Fabricators, sheet-metal workers and joiners often need to hold two or more pieces together while both hands are busy welding, drilling, riveting or gluing. They need a locking C-clamp: a hand tool that is squeezed shut, stays shut by itself, and reaches round a lip at the edge of the work. Its pads must swivel to lie flat. One hand closes it and a finger of the same hand frees it, after which it opens by itself. The opening is adjustable and must not creep between clampings, since the same joint is often clamped many times.

It lives in vans and on benches, in damp, dust and weld spatter, and gets dropped. It touches only the work and the hand. It is a middle-priced trade tool: it must cost clearly less than a premium one, but may not bend or work loose.

The maker is a hand-tool firm. In house or from regular suppliers it has casting, machining, pressing, moulding, forging, welding and brazing, cold heading, spring winding, heat treatment, plating and painting.

| Need | Target or limit |
|---|---|
| Made in a year | 100,000 |
| Work thickness | thin sheet to 35 mm |
| Reach, pad centre to frame | at least 35 mm |
| Lip cleared, on either face, 15 to 30 mm behind the pad centre | 15 mm high |
| Clamping force in use | 1,000 N |
| Overload without lasting bend | 1,500 N |
| Squeeze to lock at 1,000 N | at most 200 N |
| Finger force to free it | at most 80 N |
| Pads | flat on parallel work at every thickness |
| Size, locked shut | at most 200 x 110 x 20 mm |
| Mass | at most 300 g |

The designer's answer:

Positions are in mm from the moving jaw's pivot A, with x running rearward along the screw.

**What 1,000 N at the pads does to the tool**

The pads sit 65 mm ahead of A, so 1,000 N makes a moment of 65 N·m about A. Everything behind the pads has to answer that moment within a tool 20 mm thick.

**Design decisions**

1. **The jaw swings; it does not slide.** A sliding jaw would keep the pads parallel. But 65 N·m on a guide 25 mm long puts 2,600 N on each end of it. At a friction of 0.15 that costs about 780 N, most of the clamping force. A hinge loses little, so the moving jaw turns on A. The price is that the jaws do not stay parallel, which the pads must make good.

2. **An over-centre toggle closes and holds it.** The moving handle turns on the jaw at B, 25.9 mm from A. A link runs from C on that handle, 19.6 mm from B, to a heel that butts on a screw. Squeezing straightens B, C and heel. Locked, C stands 1.0 mm past the line from B to the heel, so the work's reaction holds the tool shut.
   - The line passes 22.8 mm from A, so the toggle carries 65.3 N·m / 22.8 mm = 2,860 N.
   - Pivot A carries about 3,200 N. A 5 mm rivet in double shear sees 3,200 / (2 x 19.6) = 82 MPa.
   - A shorter A to B would make a slimmer tool but raise all these forces.
   - The handle reaches about 100 mm from B, 5.1 times B to C.

3. **A screw moves the heel.** The heel pushes it with about 2,670 N, or 133 MPa on the 20.1 mm² of an M6 x 1 thread. The lead angle is 3.4°, well below friction, so the load cannot turn it. Between clampings only light thread friction holds the setting. The heel travels 17.3 mm, which opens the locked gap to 40 mm, about 2.3 mm a turn. The socket's thread is 10 mm long, and 8 mm is still engaged at the widest setting.

4. **The fixed handle is a pressed channel that closes into a barrel.** It must house the link, spring and heel, and a forging would need that cavity machined. The barrel's 7.5 mm bore guides the heel. Its lips leave a 3.3 mm slot, through which the link's 2.5 mm neck passes but its 5.5 mm heel does not. The slot's front end widens to let the heel in.
   - The channel's worst place is its rims, 22 mm behind A: a moment of about 44 N·m plus the pull gives about 475 MPa.
   - Soft sheet would bend there, so the handle is 2 mm 16MnCr5, formed soft and case hardened. I expect its core to yield near 1,000 MPa.
   - At 1.5 mm the stress would be about 630 MPa, and 950 at the overload, which leaves almost no margin.

5. **The fixed jaw is brazed into the handle.** With rivets alone, two holes 14 mm apart with 0.15 mm of play would let the pad wander by about 1 mm. The forged root instead fills the channel, with 0.1 mm a side for copper, and one rivet backs up the braze. Copper survives the later hardening heat.

6. **The thread sits in a brazed socket.** The barrel's bore is too large to tap M6. A headed socket with a 7.4 mm spigot, 3.5 mm long, goes into the tail. Its braze sees 2,670 N / 81 mm² = 33 MPa.

7. **The jaws are C-shaped forgings, 5.6 and 5.5 mm thick.** The C clears the lip. The moving jaw is 42CrMo4 at 44 HRC; at its bend, 41 N·m on a section of 15 x 5.5 mm gives about 200 MPa.

8. **The pads tilt further inward than outward.** With a 40 mm gap the moving jaw has turned 36.5°, which the pads share as about 16° and 21°. They can tilt 26° inward. Outward they stop at 16°, so a hanging pad does not meet thick work end on. Each jaw tip presses directly on the shoe, because its hole is 0.4 mm larger than the rivet. The ears only carry the pad.

9. **The release lever is also the locked stop.** It rocks in the moving handle, with its nose between the handle's floor and a lug on the link. The lug presses on it with only about 100 N (2,860 N x 1.0 mm / 28 mm). Pressing the tail lifts the lug, first close to the lever's pivot, and forces C back over centre.

10. **One extension spring opens the jaw and keeps the heel on the screw.** It pulls about 14.5 N shut and an estimated 4 N wide open.

**How each piece is made at 100,000 a year**

This volume pays for dies throughout.

| Piece | Material and process | What it asks of the shape |
|---|---|---|
| Fixed handle | 16MnCr5 strip, blanked, pressed, curled | Even wall; cross holes pierced in line after forming |
| Socket | 23MnB4, cold formed, tapped after brazing | 0.05 mm braze gap a side |
| Jaws | 16MnCr5 and 42CrMo4, drop forged, drilled | 5° draft, 1 mm edge rounds |
| Link | C45, forged, drilled, hardened | A ramp between eye and neck |
| Moving handle, release lever | C45 sheet, 1.5 and 1.2 mm, pressed, hardened | Open channels without undercuts |
| Pads | DC01, 1.5 mm, progressive die, case hardened | Soft sheet for tight folds |
| Screw | 23MnB4, headed, thread and knurl rolled, hardened | Short neck under the head |
| Rivets | 23MnB4, the lever's C10C, headed, left soft | A tail that can be formed |
| Spring | 0.6 mm spring wire, coiled | Hooks made on the coiler |

All but the dark spring are nickel plated. Nothing is a catalogue part; strip, bar and wire are bought in.

**Order of assembly**

1. Close the soft handle's tail on the socket and slide in the fixed jaw, with a pin through its rivet hole. Braze, tap, harden and plate this frame.
2. Rivet the fixed jaw, and a pad to each jaw, leaving the pads free to tilt.
3. Put the moving jaw between the cheeks and rivet A.
4. Hook the spring to the handle's tab, then stretch it to the jaw.
5. Feed the heel through the slot's mouth and slide it back behind the lips.
6. Rivet the lever into the moving handle, then that handle at B and C.
7. Run in the screw, oil the pivots, and try the lock on a gauge block.

**Check against the brief**

| Target | Verdict |
|---|---|
| 100,000 a year, middle price | Processes suit the volume; not costed |
| Thin sheet to 35 mm | Met: 0 to 40 mm |
| Reach 35 mm | Met: about 45 mm shut, 42 mm at the widest |
| Lip 15 mm | Met: about 20 mm at the widest |
| 1,000 N in use | To be tested; 475 MPa at the handle's rims |
| 1,500 N without lasting bend | To be tested; about 710 MPa expected |
| Squeeze at most 200 N | To be tested; estimate 110 N |
| Release at most 80 N | To be tested; estimate 55 N |
| Pads flat throughout | Met: 21° needed, 26° available |
| 200 x 110 x 20 mm | Met: 175 x 91 x 18 mm |
| 300 g | Met: about 260 g |
| Opening must not creep | To be tested with knocks and repeated clamping; if it drifts, the thread needs a friction patch |
| One hand closes and frees it | To be tried; the open handles span about 108 mm at the tail |
| Damp, dust, spatter, drops; nothing works loose | Not shown: the unplated spring needs a coating or stainless wire, then the whole tool needs trials |

**Weak spots**

- The fixed handle is the limit. It begins to yield a little above 2,000 N, and nothing stops a user from setting the screw that tight. I must ask the buyer whether 1,500 N covers such misuse; if not, the handle needs thicker sheet.
- The screw has no outer stop and comes right out after 26 turns.
- The heel meets the screw on a line only 2.5 mm wide, so both will bed in there. How far that shifts the opening is unmeasured; if it does not settle, the heel needs a broader face.
- A pad's 1.5 mm shoe needs support under its middle. On work that touches only its ends it can bend. The brief forbids that, so a thicker shoe has to be worked out.
- On thick work the lower pad swings rearward, so the work sits skewed to the handles.

design.py (build123d, millimetres) builds the pieces and their assembly, and ends with product, the parts list, where each made piece names the folder of its shop programs. Its other words: bodies: what moves as one, the first standing still; joins: how the copies of a body hold; joints: a tree, each at 0 in the pose drawn; after: joints that move first; holds_by: the pair that keeps a setting, or hand, or load; stops: copies that meet at the end of a range; loops: pins that close a linkage; couples: gears, screws, belts and cables; springs: their two ends; order: each copy with the way it comes from, and how far; show: about six seconds of the product at work; stands: false if it is held, hung or bolted down; set: formed after fitting; yearly: how many are made in a year; spec: the ratings, loads, sizes and flows of such a product; turn: leaves its place by turning.

FILE: design.py
"""Locking C-clamp with swivel pads, 6 inch."""

from math import cos, radians, sin, tan

from build123d import *


# The linkage, in its middle plane: the origin is the moving jaw's pivot, and x runs along the screw.
SCREW_Y = -3
PIVOT_A = (0, 0)  # moving jaw in the fixed handle
PIVOT_B = (-3.2, -25.7)  # moving handle on the moving jaw
PIVOT_C = (14.7, -17.7)  # link in the moving handle; locked, it stands 1 past the line from B to the heel
HEEL = (55.5, SCREW_Y)  # middle of the link's heel, which butts on the screw
JAW_RIVET = (-13.3, 3.2)
LEVER_PIVOT = (52.5, -22.4)

JAW_T, FRAME_T, SHEET_T, LEVER_T = 5.5, 2, 1.5, 1.2  # the frame is the fixed handle
SIDE_PLAY, BRAZE_GAP = 0.15, 0.1
INSIDE = JAW_T / 2 + SIDE_PLAY  # half widths of the handles and of the pads' ears
CHEEK, FRAME_CHEEK = INSIDE + SHEET_T, INSIDE + FRAME_T
FIXED_JAW_T = 2 * (INSIDE - BRAZE_GAP)  # it fills the channel that it is brazed into

# Rivets: shank, head across, head high, half the length between the heads
RIVET, LEVER_RIVET, HEAD_RIM = (5, 7, 1.7, CHEEK), (2.5, 4.6, 1, CHEEK), 0.3
FRAME_RIVET = (*RIVET[:3], FRAME_CHEEK)
HOLE_D, LEVER_HOLE_D = 5.15, 2.7
TIP_HOLE_D = 5.4  # a pad floats on its rivet, so that the jaw's tip presses on the shoe itself and spares the folds

# Pads
PAD_CENTRE, PAD_TILT, PAD_GAP = (-65, -7.5), 10, 0.08
PAD_L, TONGUE_W, EAR_W = 24, 13, 15
PAD_RISE, EAR_RISE = 10.7, 8.2  # from the face to the rivet, and to the middle of the ear's round
FOLD_Z, FOLD_R = 6.75, SHEET_T / 2  # the folds stay open by one thickness
PAD_HALF = FOLD_Z + FOLD_R + SHEET_T
UPPER_PAD, LOWER_PAD = (Pos(PAD_CENTRE) * Rot(Z=PAD_TILT + a) * Pos(0, PAD_RISE + PAD_GAP / 2) for a in (0, 180))
UPPER_PIVOT, LOWER_PIVOT = (tuple(pad.position)[:2] for pad in (UPPER_PAD, LOWER_PAD))

# Jaws. Outlines are lists of corners: x, y, radius.
DRAFT, JAW_EDGE_R = 5, 1
# The tip is round about the rivet. Its flanks stop the pad: soon on the outside, so that it cannot meet thick work end on
TIP_R, TIP_W, FLANK_OUT, FLANK_IN = PAD_RISE - SHEET_T - 0.05, 14, 15, 25


def tip(pad, *flanks):
    """The corners of a jaw's tip, from the slopes of its flanks."""
    left, right = (radians(slope) for slope in flanks)
    lean, crown = (right - left) / 2, TIP_R / cos((left + right) / 2)
    corners = [(-TIP_W / 2, TIP_W / 2 * tan(left) - TIP_R / cos(left), 1.5), (crown * sin(lean), -crown * cos(lean), TIP_R),
               (TIP_W / 2, TIP_W / 2 * tan(right) - TIP_R / cos(right), 1.5)]
    return [(*tuple((pad * Pos(x, y)).position)[:2], r) for x, y, r in corners]


UPPER_TIP, LOWER_TIP = tip(UPPER_PAD, FLANK_OUT, FLANK_IN), tip(LOWER_PAD, FLANK_IN, FLANK_OUT)
HORN_X = -1  # the fixed jaw passes through a slot in the handle's back, and butts on its end
FIXED_JAW = [
    (HORN_X, 8, 1.5), (HORN_X, 13.2, 2.5), (-27.3, 44, 15), (-46, 42, 50), (-77.2, 31, 14), *UPPER_TIP,
    (-67.5, 20, 11), (-50.5, 27, 35), (-33.4, 29.3, 12), (-19, 9.7, 6), (-18.5, 1.5, 15),
    (-15, -6.2, 1.5), (-8, -3.6, 2), (-6.2, 5, 6)]  # root between the cheeks
MOVING_JAW = [
    (-20.4, -15.4, 25), (-22.5, -32.4, 8), (-60.8, -36, 10.5), (-56.2, -17.3, 12), *LOWER_TIP, (-61, -47.3, 11.5), (-37.5, -48.3, 100),
    (-13, -42.5, 13.5), (-6.7, -31.5, 5), (3.4, -29.4, 4.7), (-0.8, -19, 3), (1.3, -14, 7), (0, -8.7, 3),
    (8.6, 1.6, 5.5), (-4.5, 10.2, 6), (-7, -4.2, 3), (-13.5, -6.7, 5)]  # boss round pivot A
PATCH_AT, PATCH_R, PATCH_T = (-0.2, -13.4), 4.8, 2.6
SPRING_HOLE, SPRING_HOLE_D = (-2.6, -13.5), 3.5

# Pressed channels. Rows: x, y of the back, half width, corner radius, y of the far side of the form.
BARREL_R, BARREL_END, RIM_R = 5.75, 78.5, 1.5
BARREL = (SCREW_Y + BARREL_R, BARREL_R, BARREL_R - 0.1)
FIXED_ROWS = [
    *[(x, back, FRAME_CHEEK, 3.5, -17) for x, back in [(-21, 11.35), (-12, 10.9), (-4, 10.5), (2, 10.2), (14, 7.4)]],
    (27, 4.4, FRAME_CHEEK, 4.2, -17), (39, 3.4, 5.4, 5.1, -14), *[(x, *BARREL, -9.4) for x in (47, 56, 65, 70)],
    *[(x, *BARREL, SCREW_Y - BARREL_R) for x in (74, BARREL_END)]]  # the tail is a closed tube
FIXED_SIDE = [(-19.5, 13, 0), (-20, 2, 24), (-11.5, -11.2, 6), (13, -5.5, 85), (39, -7.2, 25), (48, -9.6, 15), (70, -9.6, 15), (80, -11, 0), (80, 13, 0)]
NECK_T = 2.5  # of the link, where it runs between the barrel's lips
SLOT_HALF = NECK_T / 2 + 0.4
SLOT = [(41, 3.4), (44, 3), (47.5, SLOT_HALF), (73, SLOT_HALF), (75.5, 0.2)]  # between the lips: x, half width
TAB_ROOT, TAB_W, TAB_L, TAB_ANGLE = (35.75, 3.4), 2, 6, 60  # for the spring, lanced from the back

HANDLE_ROWS = [(x, back, CHEEK, r, -6) for x, back, r in [
    (-9.5, -37, 3.1), (0, -31.4, 3.1), (12.5, -29, 3.1), (27, -26.6, 3.7), (41, -25.7, 4.1), (52.5, -29.2, 4.1), (63, -32.4, 4.1), (78, -34.4, 4.1), (97, -35.5, 4.1)]]
HANDLE_SIDE = [
    (-10, -22.4, 4.8), (14.7, -12.5, 20), (30.5, -16, 60), (52.5, -18.7, 10), (74.5, -31, 40), (96.5, -33, 2), (96.5, -38, 0),
    (4, -38, 0), (4, -28.4, 1.5), (0.7, -28.4, 1.5), (-5.6, -32.9, 4.8)]

LEVER_HALF = INSIDE - SIDE_PLAY
NOSE_HALF, STOP_Y = 2.1, -21.6  # the link's lug lands on both rims of the nose
LEVER_ROWS = [(x, back, half, half - 0.2, -12) for x, back, half in [
    (29, -24.8, NOSE_HALF), (41, -24.3, NOSE_HALF),  # nose
    (51.5, -26.3, LEVER_HALF), (63, -27.8, LEVER_HALF), (71.5, -28, LEVER_HALF), (78, -27, LEVER_HALF), (84, -26, 4.2), (91.5, -25.2, 4.2), (99, -23.7, 4.2)]]
LEVER_SIDE = [(30, -30, 0), (30, STOP_Y, 0.8), (44.5, STOP_Y, 6), (52.5, -18.7, 7), (68, -25.2, 23), (84, -20.5, 7), (98.3, -22.3, 1), (98.3, -30, 0)]
HANDLE_END, LEVER_END, TAIL_L, TAIL_HALF = 96, 98, 10, 4.5  # both tails end like a spoon

# Link. Its eye and its lug fill the moving handle; a ramp thins it to the neck. The heel is a head, wider than the slot.
LINK_T, HEEL_R, HEEL_FACE_R = JAW_T, 3.5, 2.4
RAMP_AT, RAMP_L, RAMP_ANGLE = (17, -14), 7, 70
LUG_Y = STOP_Y - 0.05  # between the rims of the lever's nose
LINK = [
    (1.5, -17.1, 1.5),  # this spur meets the handle's floor and ends the opening, while the heel is still behind the lips
    (25, -10.1, 8), (31.5, -10, 5), (35.7, -6.8, 6), (54.7, 0.2, 1), (56.5, -6.1, 1), (41, -12.4, 6), (38.3, -17, 2),
    (45, LUG_Y, 0.8), (38, LUG_Y, 25), (28.5, LUG_Y + 2.1, 5),  # the lug is a rocker: the lever first lifts it close to its pivot
    (15, -23.2, 6)]

# Screw and socket: ISO metric M6 x 1
THREAD_D, PITCH = 6, 1
ROLL_D = THREAD_D - 0.65 * PITCH - 0.08  # with room for the plating
SCREW_TIP, SCREW_L, NECK_L, POINT = HEEL[0] + HEEL_R, 29.5, 1, 0.7
KNOB_D, KNOB_L, KNOB_R = 12, 5.5, 0.5
KNURLS, KNURL_ROWS, KNURL_STEP, KNURL_W, KNURL_H = 20, range(-2, 3), 0.8, 1.15, 0.35  # diamonds, in staggered rows
SOCKET_D, SOCKET_L, SOCKET_R = 9.2, 6.5, 1.2
SPIGOT_D, SPIGOT_L = 2 * (BARREL_R - FRAME_T) - BRAZE_GAP, 3.5  # in the barrel's own bore

# Spring
WIRE_D, COIL_R, COILS, COIL_PITCH = 0.6, 1.95, 23, 1.25
SPRING_D = 2 * COIL_R + WIRE_D
FRONT_HOOK, REAR_HOOK = 9.5, SPRING_D  # the front one has a long shank
SPRING_L, SPRING_FREE = (FRONT_HOOK + COILS * pitch + REAR_HOOK for pitch in (COIL_PITCH, WIRE_D))  # as it sits, and free
KNEE_R, HOOK_END = 0.9, 1
ALONG_X = Rot(Y=90)
SPRING_PLACE = Pos(SPRING_HOLE) * Rot(Z=18.5) * Pos(0.5, 0) * Rot(X=180) * ALONG_X


def outline(corners):
    """A flat shape from its corners."""
    with BuildSketch() as shape:
        with BuildLine():
            FilletPolyline([c[:2] for c in corners], radius=[c[2] for c in corners], close=True)
        make_face()
    return shape.sketch


def forging(corners, thickness):
    """A flat forging, with draft both ways from the parting and rounded edges."""
    with BuildPart() as jaw:
        extrude(outline(corners), amount=thickness / 2)
        draft(faces().sort_by(Axis.Z)[1:-1], Plane.XY, DRAFT)
        fillet(faces().sort_by(Axis.Z)[-1].edges(), JAW_EDGE_R)
        mirror(about=Plane.XY)
    return jaw.part


def make_fixed_jaw():
    with BuildPart() as jaw:
        add(forging(FIXED_JAW, FIXED_JAW_T))
        with Locations(JAW_RIVET):
            Hole(HOLE_D / 2)
        with Locations(UPPER_PIVOT):
            Hole(TIP_HOLE_D / 2)
    return jaw.part


def patch():
    """The recesses that thin the moving jaw for the spring's hook."""
    with BuildPart() as recesses:
        with Locations((*PATCH_AT, PATCH_T / 2)):
            Cone(PATCH_R, PATCH_R + 0.4, JAW_T - PATCH_T, align=(Align.CENTER, Align.CENTER, Align.MIN))
        mirror(about=Plane.XY)
    return recesses.part


def make_moving_jaw():
    with BuildPart() as jaw:
        add(forging(MOVING_JAW, JAW_T))
        add(patch(), mode=Mode.SUBTRACT)
        with Locations(PIVOT_A, PIVOT_B):
            Hole(HOLE_D / 2)
        with Locations(LOWER_PIVOT):
            Hole(TIP_HOLE_D / 2)
        with Locations(SPRING_HOLE):
            Hole(SPRING_HOLE_D / 2)
    return jaw.part


def form(rows, wall=0):
    """The outside of a pressed channel, flowing from row to row; with its wall, the room inside."""
    for _ in range(2):
        rows = [rows[0], *([a + (b - a) * t for a, b in zip(p, q)] for p, q in zip(rows, rows[1:]) for t in (0.25, 0.75)), rows[-1]]
    with BuildPart() as body:
        for x, back, half, r, far in rows:
            with BuildSketch(Plane.YZ.offset(x)), Locations(((back + far) / 2, 0)):
                RectangleRounded(abs(back - far) - 2 * wall, 2 * (half - wall), r - wall)
        loft()
    return body.part


def channel(rows, wall, side, end=None):
    """A pressed channel, trimmed to its side view, and to a round tail at its end."""
    with BuildPart() as pressing:
        add(form(rows))
        add(form(rows, wall), mode=Mode.SUBTRACT)
        extrude(outline(side), amount=2 * BARREL_R, both=True, mode=Mode.INTERSECT)
        if end:
            with BuildSketch(Plane.XZ), Locations((end - TAIL_L, 0)):
                Ellipse(TAIL_L, TAIL_HALF)
                Rectangle(2 * end, 2 * TAIL_HALF, align=(Align.MAX, Align.CENTER))
            extrude(amount=end, mode=Mode.INTERSECT)
    return pressing.part


def jaw_seat():
    """What the jaws take out of the fixed handle: a slot in its back for the fixed jaw, and a rivet hole each."""
    with BuildPart() as cuts:
        with Locations((HORN_X + BRAZE_GAP, 0)):
            Box(25, 15, 2 * INSIDE, align=(Align.MAX, Align.MIN, Align.CENTER))
        with Locations(JAW_RIVET, PIVOT_A):
            Cylinder(HOLE_D / 2, 2 * BARREL_R)
    return cuts.part


def make_fixed_handle():
    with BuildPart() as handle:
        add(channel(FIXED_ROWS, FRAME_T, FIXED_SIDE))
        fillet(faces().sort_by(Axis.X)[-1].outer_wire().edges(), RIM_R)
        add(jaw_seat(), mode=Mode.SUBTRACT)
        with BuildSketch(Plane.XZ.offset(-SCREW_Y)):
            Polygon(*SLOT, *[(x, -half) for x, half in SLOT[::-1]], align=None)
        extrude(amount=2 * BARREL_R, dir=(0, -1, 0), mode=Mode.SUBTRACT)
        with Locations(TAB_ROOT):
            Box(TAB_L, 4 * FRAME_T, TAB_W, align=(Align.MIN, Align.CENTER, Align.CENTER), mode=Mode.SUBTRACT)
            Box(TAB_L, FRAME_T, TAB_W, rotation=(0, 0, -TAB_ANGLE), align=(Align.MIN, Align.MAX, Align.CENTER))
    return handle.part


def make_socket():
    # The handle's tapped tail is a piece of its own, brazed in
    with BuildPart() as socket:
        with BuildSketch(Plane.XZ):
            Polygon((THREAD_D / 2, -SPIGOT_L), (SPIGOT_D / 2, -SPIGOT_L), (SPIGOT_D / 2, 0), (SOCKET_D / 2, 0),
                    (SOCKET_D / 2, SOCKET_L), (THREAD_D / 2, SOCKET_L), align=None)
            fillet(vertices().group_by(Axis.Y)[-1].sort_by(Axis.X)[-1], SOCKET_R)
        revolve()
    return socket.part


def make_moving_handle():
    with BuildPart() as handle:
        add(channel(HANDLE_ROWS, SHEET_T, HANDLE_SIDE, HANDLE_END))
        with Locations(PIVOT_B, PIVOT_C):
            Hole(HOLE_D / 2)
        with Locations(LEVER_PIVOT):
            Hole(LEVER_HOLE_D / 2)
    return handle.part


def make_release_lever():
    with BuildPart() as lever:
        add(channel(LEVER_ROWS, LEVER_T, LEVER_SIDE, LEVER_END))
        with Locations(LEVER_PIVOT):
            Hole(LEVER_HOLE_D / 2)
    return lever.part


def link_forging():
    with BuildPart() as link:
        add(forging(LINK, LINK_T))
        with BuildSketch(Plane(Pos(RAMP_AT) * Rot(Z=RAMP_ANGLE) * Rot(X=90))):
            Polygon((0, LINK_T / 2), (RAMP_L, NECK_T / 2), (40, NECK_T / 2), (40, LINK_T), (0, LINK_T), align=None)
            mirror(about=Plane.XZ)
        extrude(amount=50, both=True, mode=Mode.SUBTRACT)
        with BuildSketch(Plane.XZ.shift_origin((HEEL[0], 0, 0)).offset(-SCREW_Y)):
            Polygon((0, 0), (HEEL_R, 0), (HEEL_R, NECK_T / 2), (HEEL_FACE_R, LINK_T / 2), (0, LINK_T / 2), align=None)
            mirror(about=Plane.XZ)
        revolve(axis=Axis(HEEL, (0, 0, 1)))
    return link.part


def make_link():
    with BuildPart() as link:
        add(link_forging())
        with Locations(PIVOT_C):
            Hole(HOLE_D / 2)
    return link.part


def make_pad():
    """About its rivet; the face looks toward -y. Each side is folded back, then turned up as an ear."""
    shoe, fold = -PAD_RISE + SHEET_T / 2, FOLD_R + SHEET_T / 2  # the middle of the sheet
    back, ear = shoe + 2 * fold, INSIDE + SHEET_T / 2
    with BuildPart() as pad:
        with BuildSketch(Plane.YZ):
            with BuildLine():
                Line((shoe, 0), (shoe, FOLD_Z))
                ThreePointArc((shoe, FOLD_Z), (shoe + fold, FOLD_Z + fold), (back, FOLD_Z))
                FilletPolyline((back, FOLD_Z), (back, ear), (EAR_W, ear), radius=fold)
            trace(line_width=SHEET_T)
        extrude(amount=EAR_W / 2, both=True)
        mirror(about=Plane.XY)
        with BuildSketch(), Locations((0, EAR_RISE - PAD_RISE - EAR_W)):
            SlotCenterPoint((0, 0), (0, EAR_W), EAR_W)
        extrude(amount=PAD_HALF, both=True, mode=Mode.INTERSECT)
        with BuildSketch(Plane.XZ.offset(PAD_RISE)):
            SlotOverall(PAD_L, TONGUE_W)
        extrude(amount=-SHEET_T)
        Hole(HOLE_D / 2)
    return pad.part


def rivet(sizes):
    """As set through both cheeks, with a domed head at each end."""
    shank, head_d, head_h, cheek = sizes
    crown, rim = (0, cheek + head_h), (head_d / 2, cheek + HEAD_RIM)
    with BuildPart() as pin:
        with BuildSketch(Plane.XZ):
            with BuildLine():
                Polyline(crown, (0, 0), (shank / 2, 0), (shank / 2, cheek), (head_d / 2, cheek), rim)
                TangentArc(crown, rim, tangent=(1, 0))
            make_face()
        revolve()
        mirror(about=Plane.XY)
    return pin.part


def make_frame_rivet():
    return rivet(FRAME_RIVET)


def make_toggle_rivet():
    return rivet(RIVET)


def make_pad_rivet():
    return rivet(RIVET)


def make_lever_rivet():
    return rivet(LEVER_RIVET)


def make_screw():
    """Along z from its tip."""
    neck, top, root = SCREW_L - NECK_L, SCREW_L + KNOB_L, KNOB_D / 2 - KNURL_H
    with BuildPart() as diamond:
        with BuildSketch(Plane.YZ.offset(root - 0.1)):
            Rectangle(KNURL_W, KNURL_W, rotation=45)
        extrude(amount=KNURL_H + 0.1, taper=45)
    with BuildPart() as screw:
        with BuildSketch(Plane.XZ):
            Polygon((0, 0), (THREAD_D / 2 - POINT, 0), (THREAD_D / 2, POINT), (THREAD_D / 2, neck), (ROLL_D / 2, neck), (ROLL_D / 2, SCREW_L),
                    (root, SCREW_L), (root, top), (0, top), align=None)
            fillet(vertices().group_by(Axis.X)[-1], KNOB_R)
        revolve()
        rows = [Pos(Z=top - KNOB_L / 2 + row * KNURL_STEP) * Rot(Z=row * 180 / KNURLS) for row in KNURL_ROWS]
        with Locations(rows), PolarLocations(0, KNURLS):
            add(diamond.part)
    return screw.part


def make_spring():
    """Along z from the end of its front hook, stretched as it sits."""
    with BuildPart() as spring:
        with BuildLine() as wire:
            coil = Helix(COIL_PITCH, COILS * COIL_PITCH, COIL_R, center=(0, 0, FRONT_HOOK))
            for start, way, reach in ((coil @ 0, -(coil % 0), FRONT_HOOK), (coil @ 1, coil % 1, REAR_HOOK)):
                out, across = Vector(1, 0, 0).cross(way), Vector(-2 * COIL_R, 0, 0)
                knee = start + (way + out) * KNEE_R
                hook = knee + out * (reach - SPRING_D / 2 - KNEE_R)
                TangentArc(start, knee, tangent=way)
                Line(knee, hook)
                TangentArc(hook, hook + across, tangent=out)
                Line(hook + across, hook + across - out * HOOK_END)
        path = wire.wire()
        with BuildSketch(Plane(path @ 0, z_dir=path % 0)):
            Circle(WIRE_D / 2)
        sweep(path=path)
    return spring.part


MIDDLE = Pos(Z=PAD_HALF)


def at(point):
    return [*point, PAD_HALF]


if __name__ == "__main__":
    pad = make_pad()
    assembly = Compound(children=[
        MIDDLE * make_fixed_handle(),  # Fixed handle-1
        MIDDLE * Pos(BARREL_END, SCREW_Y) * ALONG_X * make_socket(),  # Socket-1
        MIDDLE * make_fixed_jaw(),  # Fixed jaw-1
        MIDDLE * make_moving_jaw(),  # Moving jaw-1
        MIDDLE * make_moving_handle(),  # Moving handle-1
        MIDDLE * make_link(),  # Link-1
        MIDDLE * make_release_lever(),  # Release lever-1
        MIDDLE * Pos(SCREW_TIP, SCREW_Y) * ALONG_X * make_screw(),  # Screw-1
        MIDDLE * SPRING_PLACE * make_spring(),  # Spring-1
        *[MIDDLE * place * pad for place in (UPPER_PAD, LOWER_PAD)],  # Pad
        *[MIDDLE * Pos(p) * make_frame_rivet() for p in (JAW_RIVET, PIVOT_A)],  # Frame rivet
        *[MIDDLE * Pos(p) * make_toggle_rivet() for p in (PIVOT_B, PIVOT_C)],  # Toggle rivet
        *[MIDDLE * Pos(p) * make_pad_rivet() for p in (UPPER_PIVOT, LOWER_PIVOT)],  # Pad rivet
        MIDDLE * Pos(LEVER_PIVOT) * make_lever_rivet(),  # Lever rivet-1
    ])

X, Z = [1, 0, 0], [0, 0, 1]
OPEN, FREED, RELEASE = 72, 10, -11.8  # the toggle wide open, and as the lever leaves it; the lever pressed
TURNS = 17.3  # of the screw, from shut to a gap of 40
TILT_OUT, TILT_IN = 15.9, 26.4
UPPER_TILT, LOWER_TILT = [-TILT_OUT, TILT_IN], [-TILT_IN, TILT_OUT]
# At its rating it takes about 110 N on the handles to lock, and 55 N on the lever to free.
CLAMP_N = 1000

product = {
    "name": "Locking C-clamp with swivel pads, 6 inch",
    "yearly": 100000,
    "pieces": {
        # The frame: the handle is curled shut on the socket while soft, brazed to it and to the fixed jaw, then tapped, hardened and plated as one
        "Fixed handle": {"folder": "fixed_handle", "material": "case-hardening steel 16MnCr5", "finish": "nickel", "set": True},
        "Socket": {"folder": "socket", "material": "bolt steel 23MnB4", "finish": "nickel",
                   "threads": [{"male": False, "d": THREAD_D, "pitch": PITCH, "from": [0, 0, -SPIGOT_L], "to": [0, 0, SOCKET_L]}]},
        "Fixed jaw": {"folder": "fixed_jaw", "material": "case-hardening steel 16MnCr5", "finish": "nickel"},
        "Moving jaw": {"folder": "moving_jaw", "material": "alloy steel 42CrMo4", "finish": "nickel"},
        "Moving handle": {"folder": "moving_handle", "material": "steel C45", "finish": "nickel"},
        "Link": {"folder": "link", "material": "steel C45", "finish": "nickel"},
        "Release lever": {"folder": "release_lever", "material": "steel C45", "finish": "nickel"},
        "Screw": {"folder": "screw", "material": "bolt steel 23MnB4", "finish": "nickel",
                  "threads": [{"male": True, "d": THREAD_D, "pitch": PITCH, "from": [0, 0, 0], "to": [0, 0, SCREW_L - NECK_L]}]},
        "Spring": {"folder": "spring", "material": "spring steel", "finish": "dark steel"},
        "Pad": {"folder": "pad", "material": "steel DC01", "finish": "nickel"},
        "Frame rivet": {"folder": "frame_rivet", "material": "bolt steel 23MnB4", "finish": "nickel", "set": True},
        "Toggle rivet": {"folder": "toggle_rivet", "material": "bolt steel 23MnB4", "finish": "nickel", "set": True},
        "Pad rivet": {"folder": "toggle_rivet", "material": "bolt steel 23MnB4", "finish": "nickel", "set": True},  # the same part
        "Lever rivet": {"folder": "lever_rivet", "material": "cold-heading steel C10C", "finish": "nickel", "set": True},
    },

    "bodies": {
        "frame": ["Fixed handle-1", "Socket-1", "Fixed jaw-1", "Frame rivet-1", "Frame rivet-2", "Spring-1"],
        "screw": ["Screw-1"],
        "jaw": ["Moving jaw-1"],
        "link": ["Link-1"],
        "handle": ["Moving handle-1", "Toggle rivet-1", "Toggle rivet-2", "Lever rivet-1"],
        "lever": ["Release lever-1"],
        "upper pad": ["Pad-1", "Pad rivet-1"],
        "lower pad": ["Pad-2", "Pad rivet-2"],
    },
    "joins": [
        # Copper, in one pass through the furnace; it also fills the tail's butt seam, which is drawn shut
        ["Socket-1", "Fixed handle-1", "braze"], ["Fixed jaw-1", "Fixed handle-1", "braze"],
        ["Frame rivet-1", "Fixed handle-1", "stake"], ["Frame rivet-2", "Fixed handle-1", "stake"],
        ["Toggle rivet-1", "Moving handle-1", "stake"], ["Toggle rivet-2", "Moving handle-1", "stake"], ["Lever rivet-1", "Moving handle-1", "stake"],
        ["Pad rivet-1", "Pad-1", "stake"], ["Pad rivet-2", "Pad-2", "stake"],
    ],
    "joints": [
        # To clamp the thinnest work, the screw goes up to one more turn in while the toggle is open, and the arms spring by that much
        {"name": "adjust", "type": "screw", "on": "frame", "moves": "screw", "at": at(HEEL), "axis": X, "pitch": PITCH,
         "range": [0, TURNS * 360]},  # turned further, it leaves the heel at its stop, and comes right out after 26 turns
        {"name": "jaw", "type": "hinge", "on": "frame", "moves": "jaw", "at": at(PIVOT_A), "axis": Z},
        {"name": "heel", "type": "turn-slide", "on": "frame", "moves": "link", "at": at(HEEL), "axis": X, "about": Z,
         "range": {"slide": [0, TURNS * PITCH], "turn": [-4, 28]}},
        # At the widest setting the handle meets the jaw sooner, at 50 degrees
        {"name": "toggle", "type": "hinge", "on": "link", "moves": "handle", "at": at(PIVOT_C), "axis": [0, 0, -1], "range": [0, OPEN]},
        # The lever's nose itself drives the toggle back over centre as far as FREED
        {"name": "release", "type": "hinge", "on": "handle", "moves": "lever", "at": at(LEVER_PIVOT), "axis": Z,
         "range": [RELEASE, 0], "after": {"toggle": FREED}, "holds_by": "hand"},
        {"name": "upper pad", "type": "hinge", "on": "frame", "moves": "upper pad", "at": at(UPPER_PIVOT), "axis": Z,
         "range": UPPER_TILT, "after": {"toggle": OPEN}, "holds_by": "load"},
        {"name": "lower pad", "type": "hinge", "on": "jaw", "moves": "lower pad", "at": at(LOWER_PIVOT), "axis": Z,
         "range": LOWER_TILT, "after": {"toggle": OPEN}, "holds_by": "load"},
    ],
    "loops": [{"between": ["jaw", "handle"], "at": at(PIVOT_B), "axis": Z}],
    # No teeth or nut: the heel only butts on the screw's tip, where the spring keeps it
    "couples": [{"follows": "heel.slide", "drive": "adjust", "ratio": PITCH / 360, "between": ["Link-1", "Screw-1"]}],
    "stops": [
        {"joint": "toggle", "at": 0, "between": ["Link-1", "Release lever-1"]},  # locked, past centre
        {"joint": "toggle", "at": OPEN, "between": ["Link-1", "Moving handle-1"]},
        {"joint": "release", "at": RELEASE, "between": ["Release lever-1", "Moving handle-1"]},
        {"joint": "adjust", "at": 0, "between": ["Pad-1", "Pad-2"]},
        {"joint": "heel.slide", "at": TURNS * PITCH, "between": ["Link-1", "Socket-1"]},
        *[{"joint": "upper pad", "at": tilt, "between": ["Pad-1", "Fixed jaw-1"]} for tilt in UPPER_TILT],
        *[{"joint": "lower pad", "at": tilt, "between": ["Pad-2", "Moving jaw-1"]} for tilt in LOWER_TILT],
    ],
    "springs": [{"copy": "Spring-1", "from": ["jaw", (MIDDLE * SPRING_PLACE).position], "to": ["frame", (MIDDLE * SPRING_PLACE * Pos(Z=SPRING_L)).position]}],
    "order": [
        {"group": "frame", "steps": [
            {"put": ["Fixed handle-1"]},
            {"put": ["Socket-1"], "from": X, "travel": 10},
            {"put": ["Fixed jaw-1"], "from": [-1, 0, 0], "travel": 30}]},  # a pin through the rivet's holes holds it in the furnace
        {"put": ["@frame"]},
        {"put": ["Pad-1"], "from": [0, -1, 0], "travel": 20},
        {"put": ["Frame rivet-1", "Pad rivet-1"], "from": Z, "travel": 20},
        {"group": "jaw", "steps": [
            {"put": ["Moving jaw-1"]},
            {"put": ["Pad-2"], "from": [0, 1, 0], "travel": 20},
            {"put": ["Pad rivet-2"], "from": Z, "travel": 20}]},
        {"put": ["@jaw"], "from": [0, -1, 0], "travel": 30},
        {"put": ["Frame rivet-2"], "from": Z, "travel": 20},
        {"put": ["Spring-1"], "from": [0, -1, 0], "travel": 20},  # hooked on the tab, then stretched to the jaw with a rod
        {"put": ["Link-1"], "turn": {"at": at(HEEL), "axis": Z, "angle": 40}, "path": [[-12.5, 0, 0], [-2, -2.5, 0], [0, -20, 0]]},
        {"group": "handle", "steps": [
            {"put": ["Moving handle-1"]},
            {"put": ["Release lever-1"], "from": [0, 1, 0], "travel": 15},
            {"put": ["Lever rivet-1"], "from": Z, "travel": 20}]},
        {"put": ["@handle"], "from": [1, -1, 0], "travel": 30},
        {"put": ["Toggle rivet-1", "Toggle rivet-2"], "from": Z, "travel": 20},
        {"put": ["Screw-1"], "from": X, "travel": 30},
    ],
    "show": [
        {"move": {"release": RELEASE, "toggle": FREED}, "seconds": 0.6},  # the lever breaks the lock
        {"move": {"release": 0, "toggle": OPEN}, "seconds": 0.7},  # the spring opens it
        {"move": {"upper pad": -15, "lower pad": 15, "toggle": OPEN}, "seconds": 0.5},
        {"move": {"adjust": 9 * 360, "toggle": 55, "upper pad": 10, "lower pad": -10}, "seconds": 1.5},  # set for work 22 thick
        {"move": {"toggle": 0}, "seconds": 0.8},  # squeezed, it locks
        {"move": {"adjust": 0, "toggle": 0, "upper pad": 0, "lower pad": 0}, "seconds": 1.9},
    ],
    "stands": False,
    "spec": {"size": [178, 89, None], "grams": 259,
             "work": [{"drive": "toggle", "by": "hand", "out": "jaw", "travel": 21}],
             "loads": [{"on": name, "newtons": CLAMP_N, "at": at(PAD_CENTRE), "way": place.y_axis.direction}
                       for name, place in (("Pad-1", UPPER_PAD), ("Pad-2", LOWER_PAD))]},
}
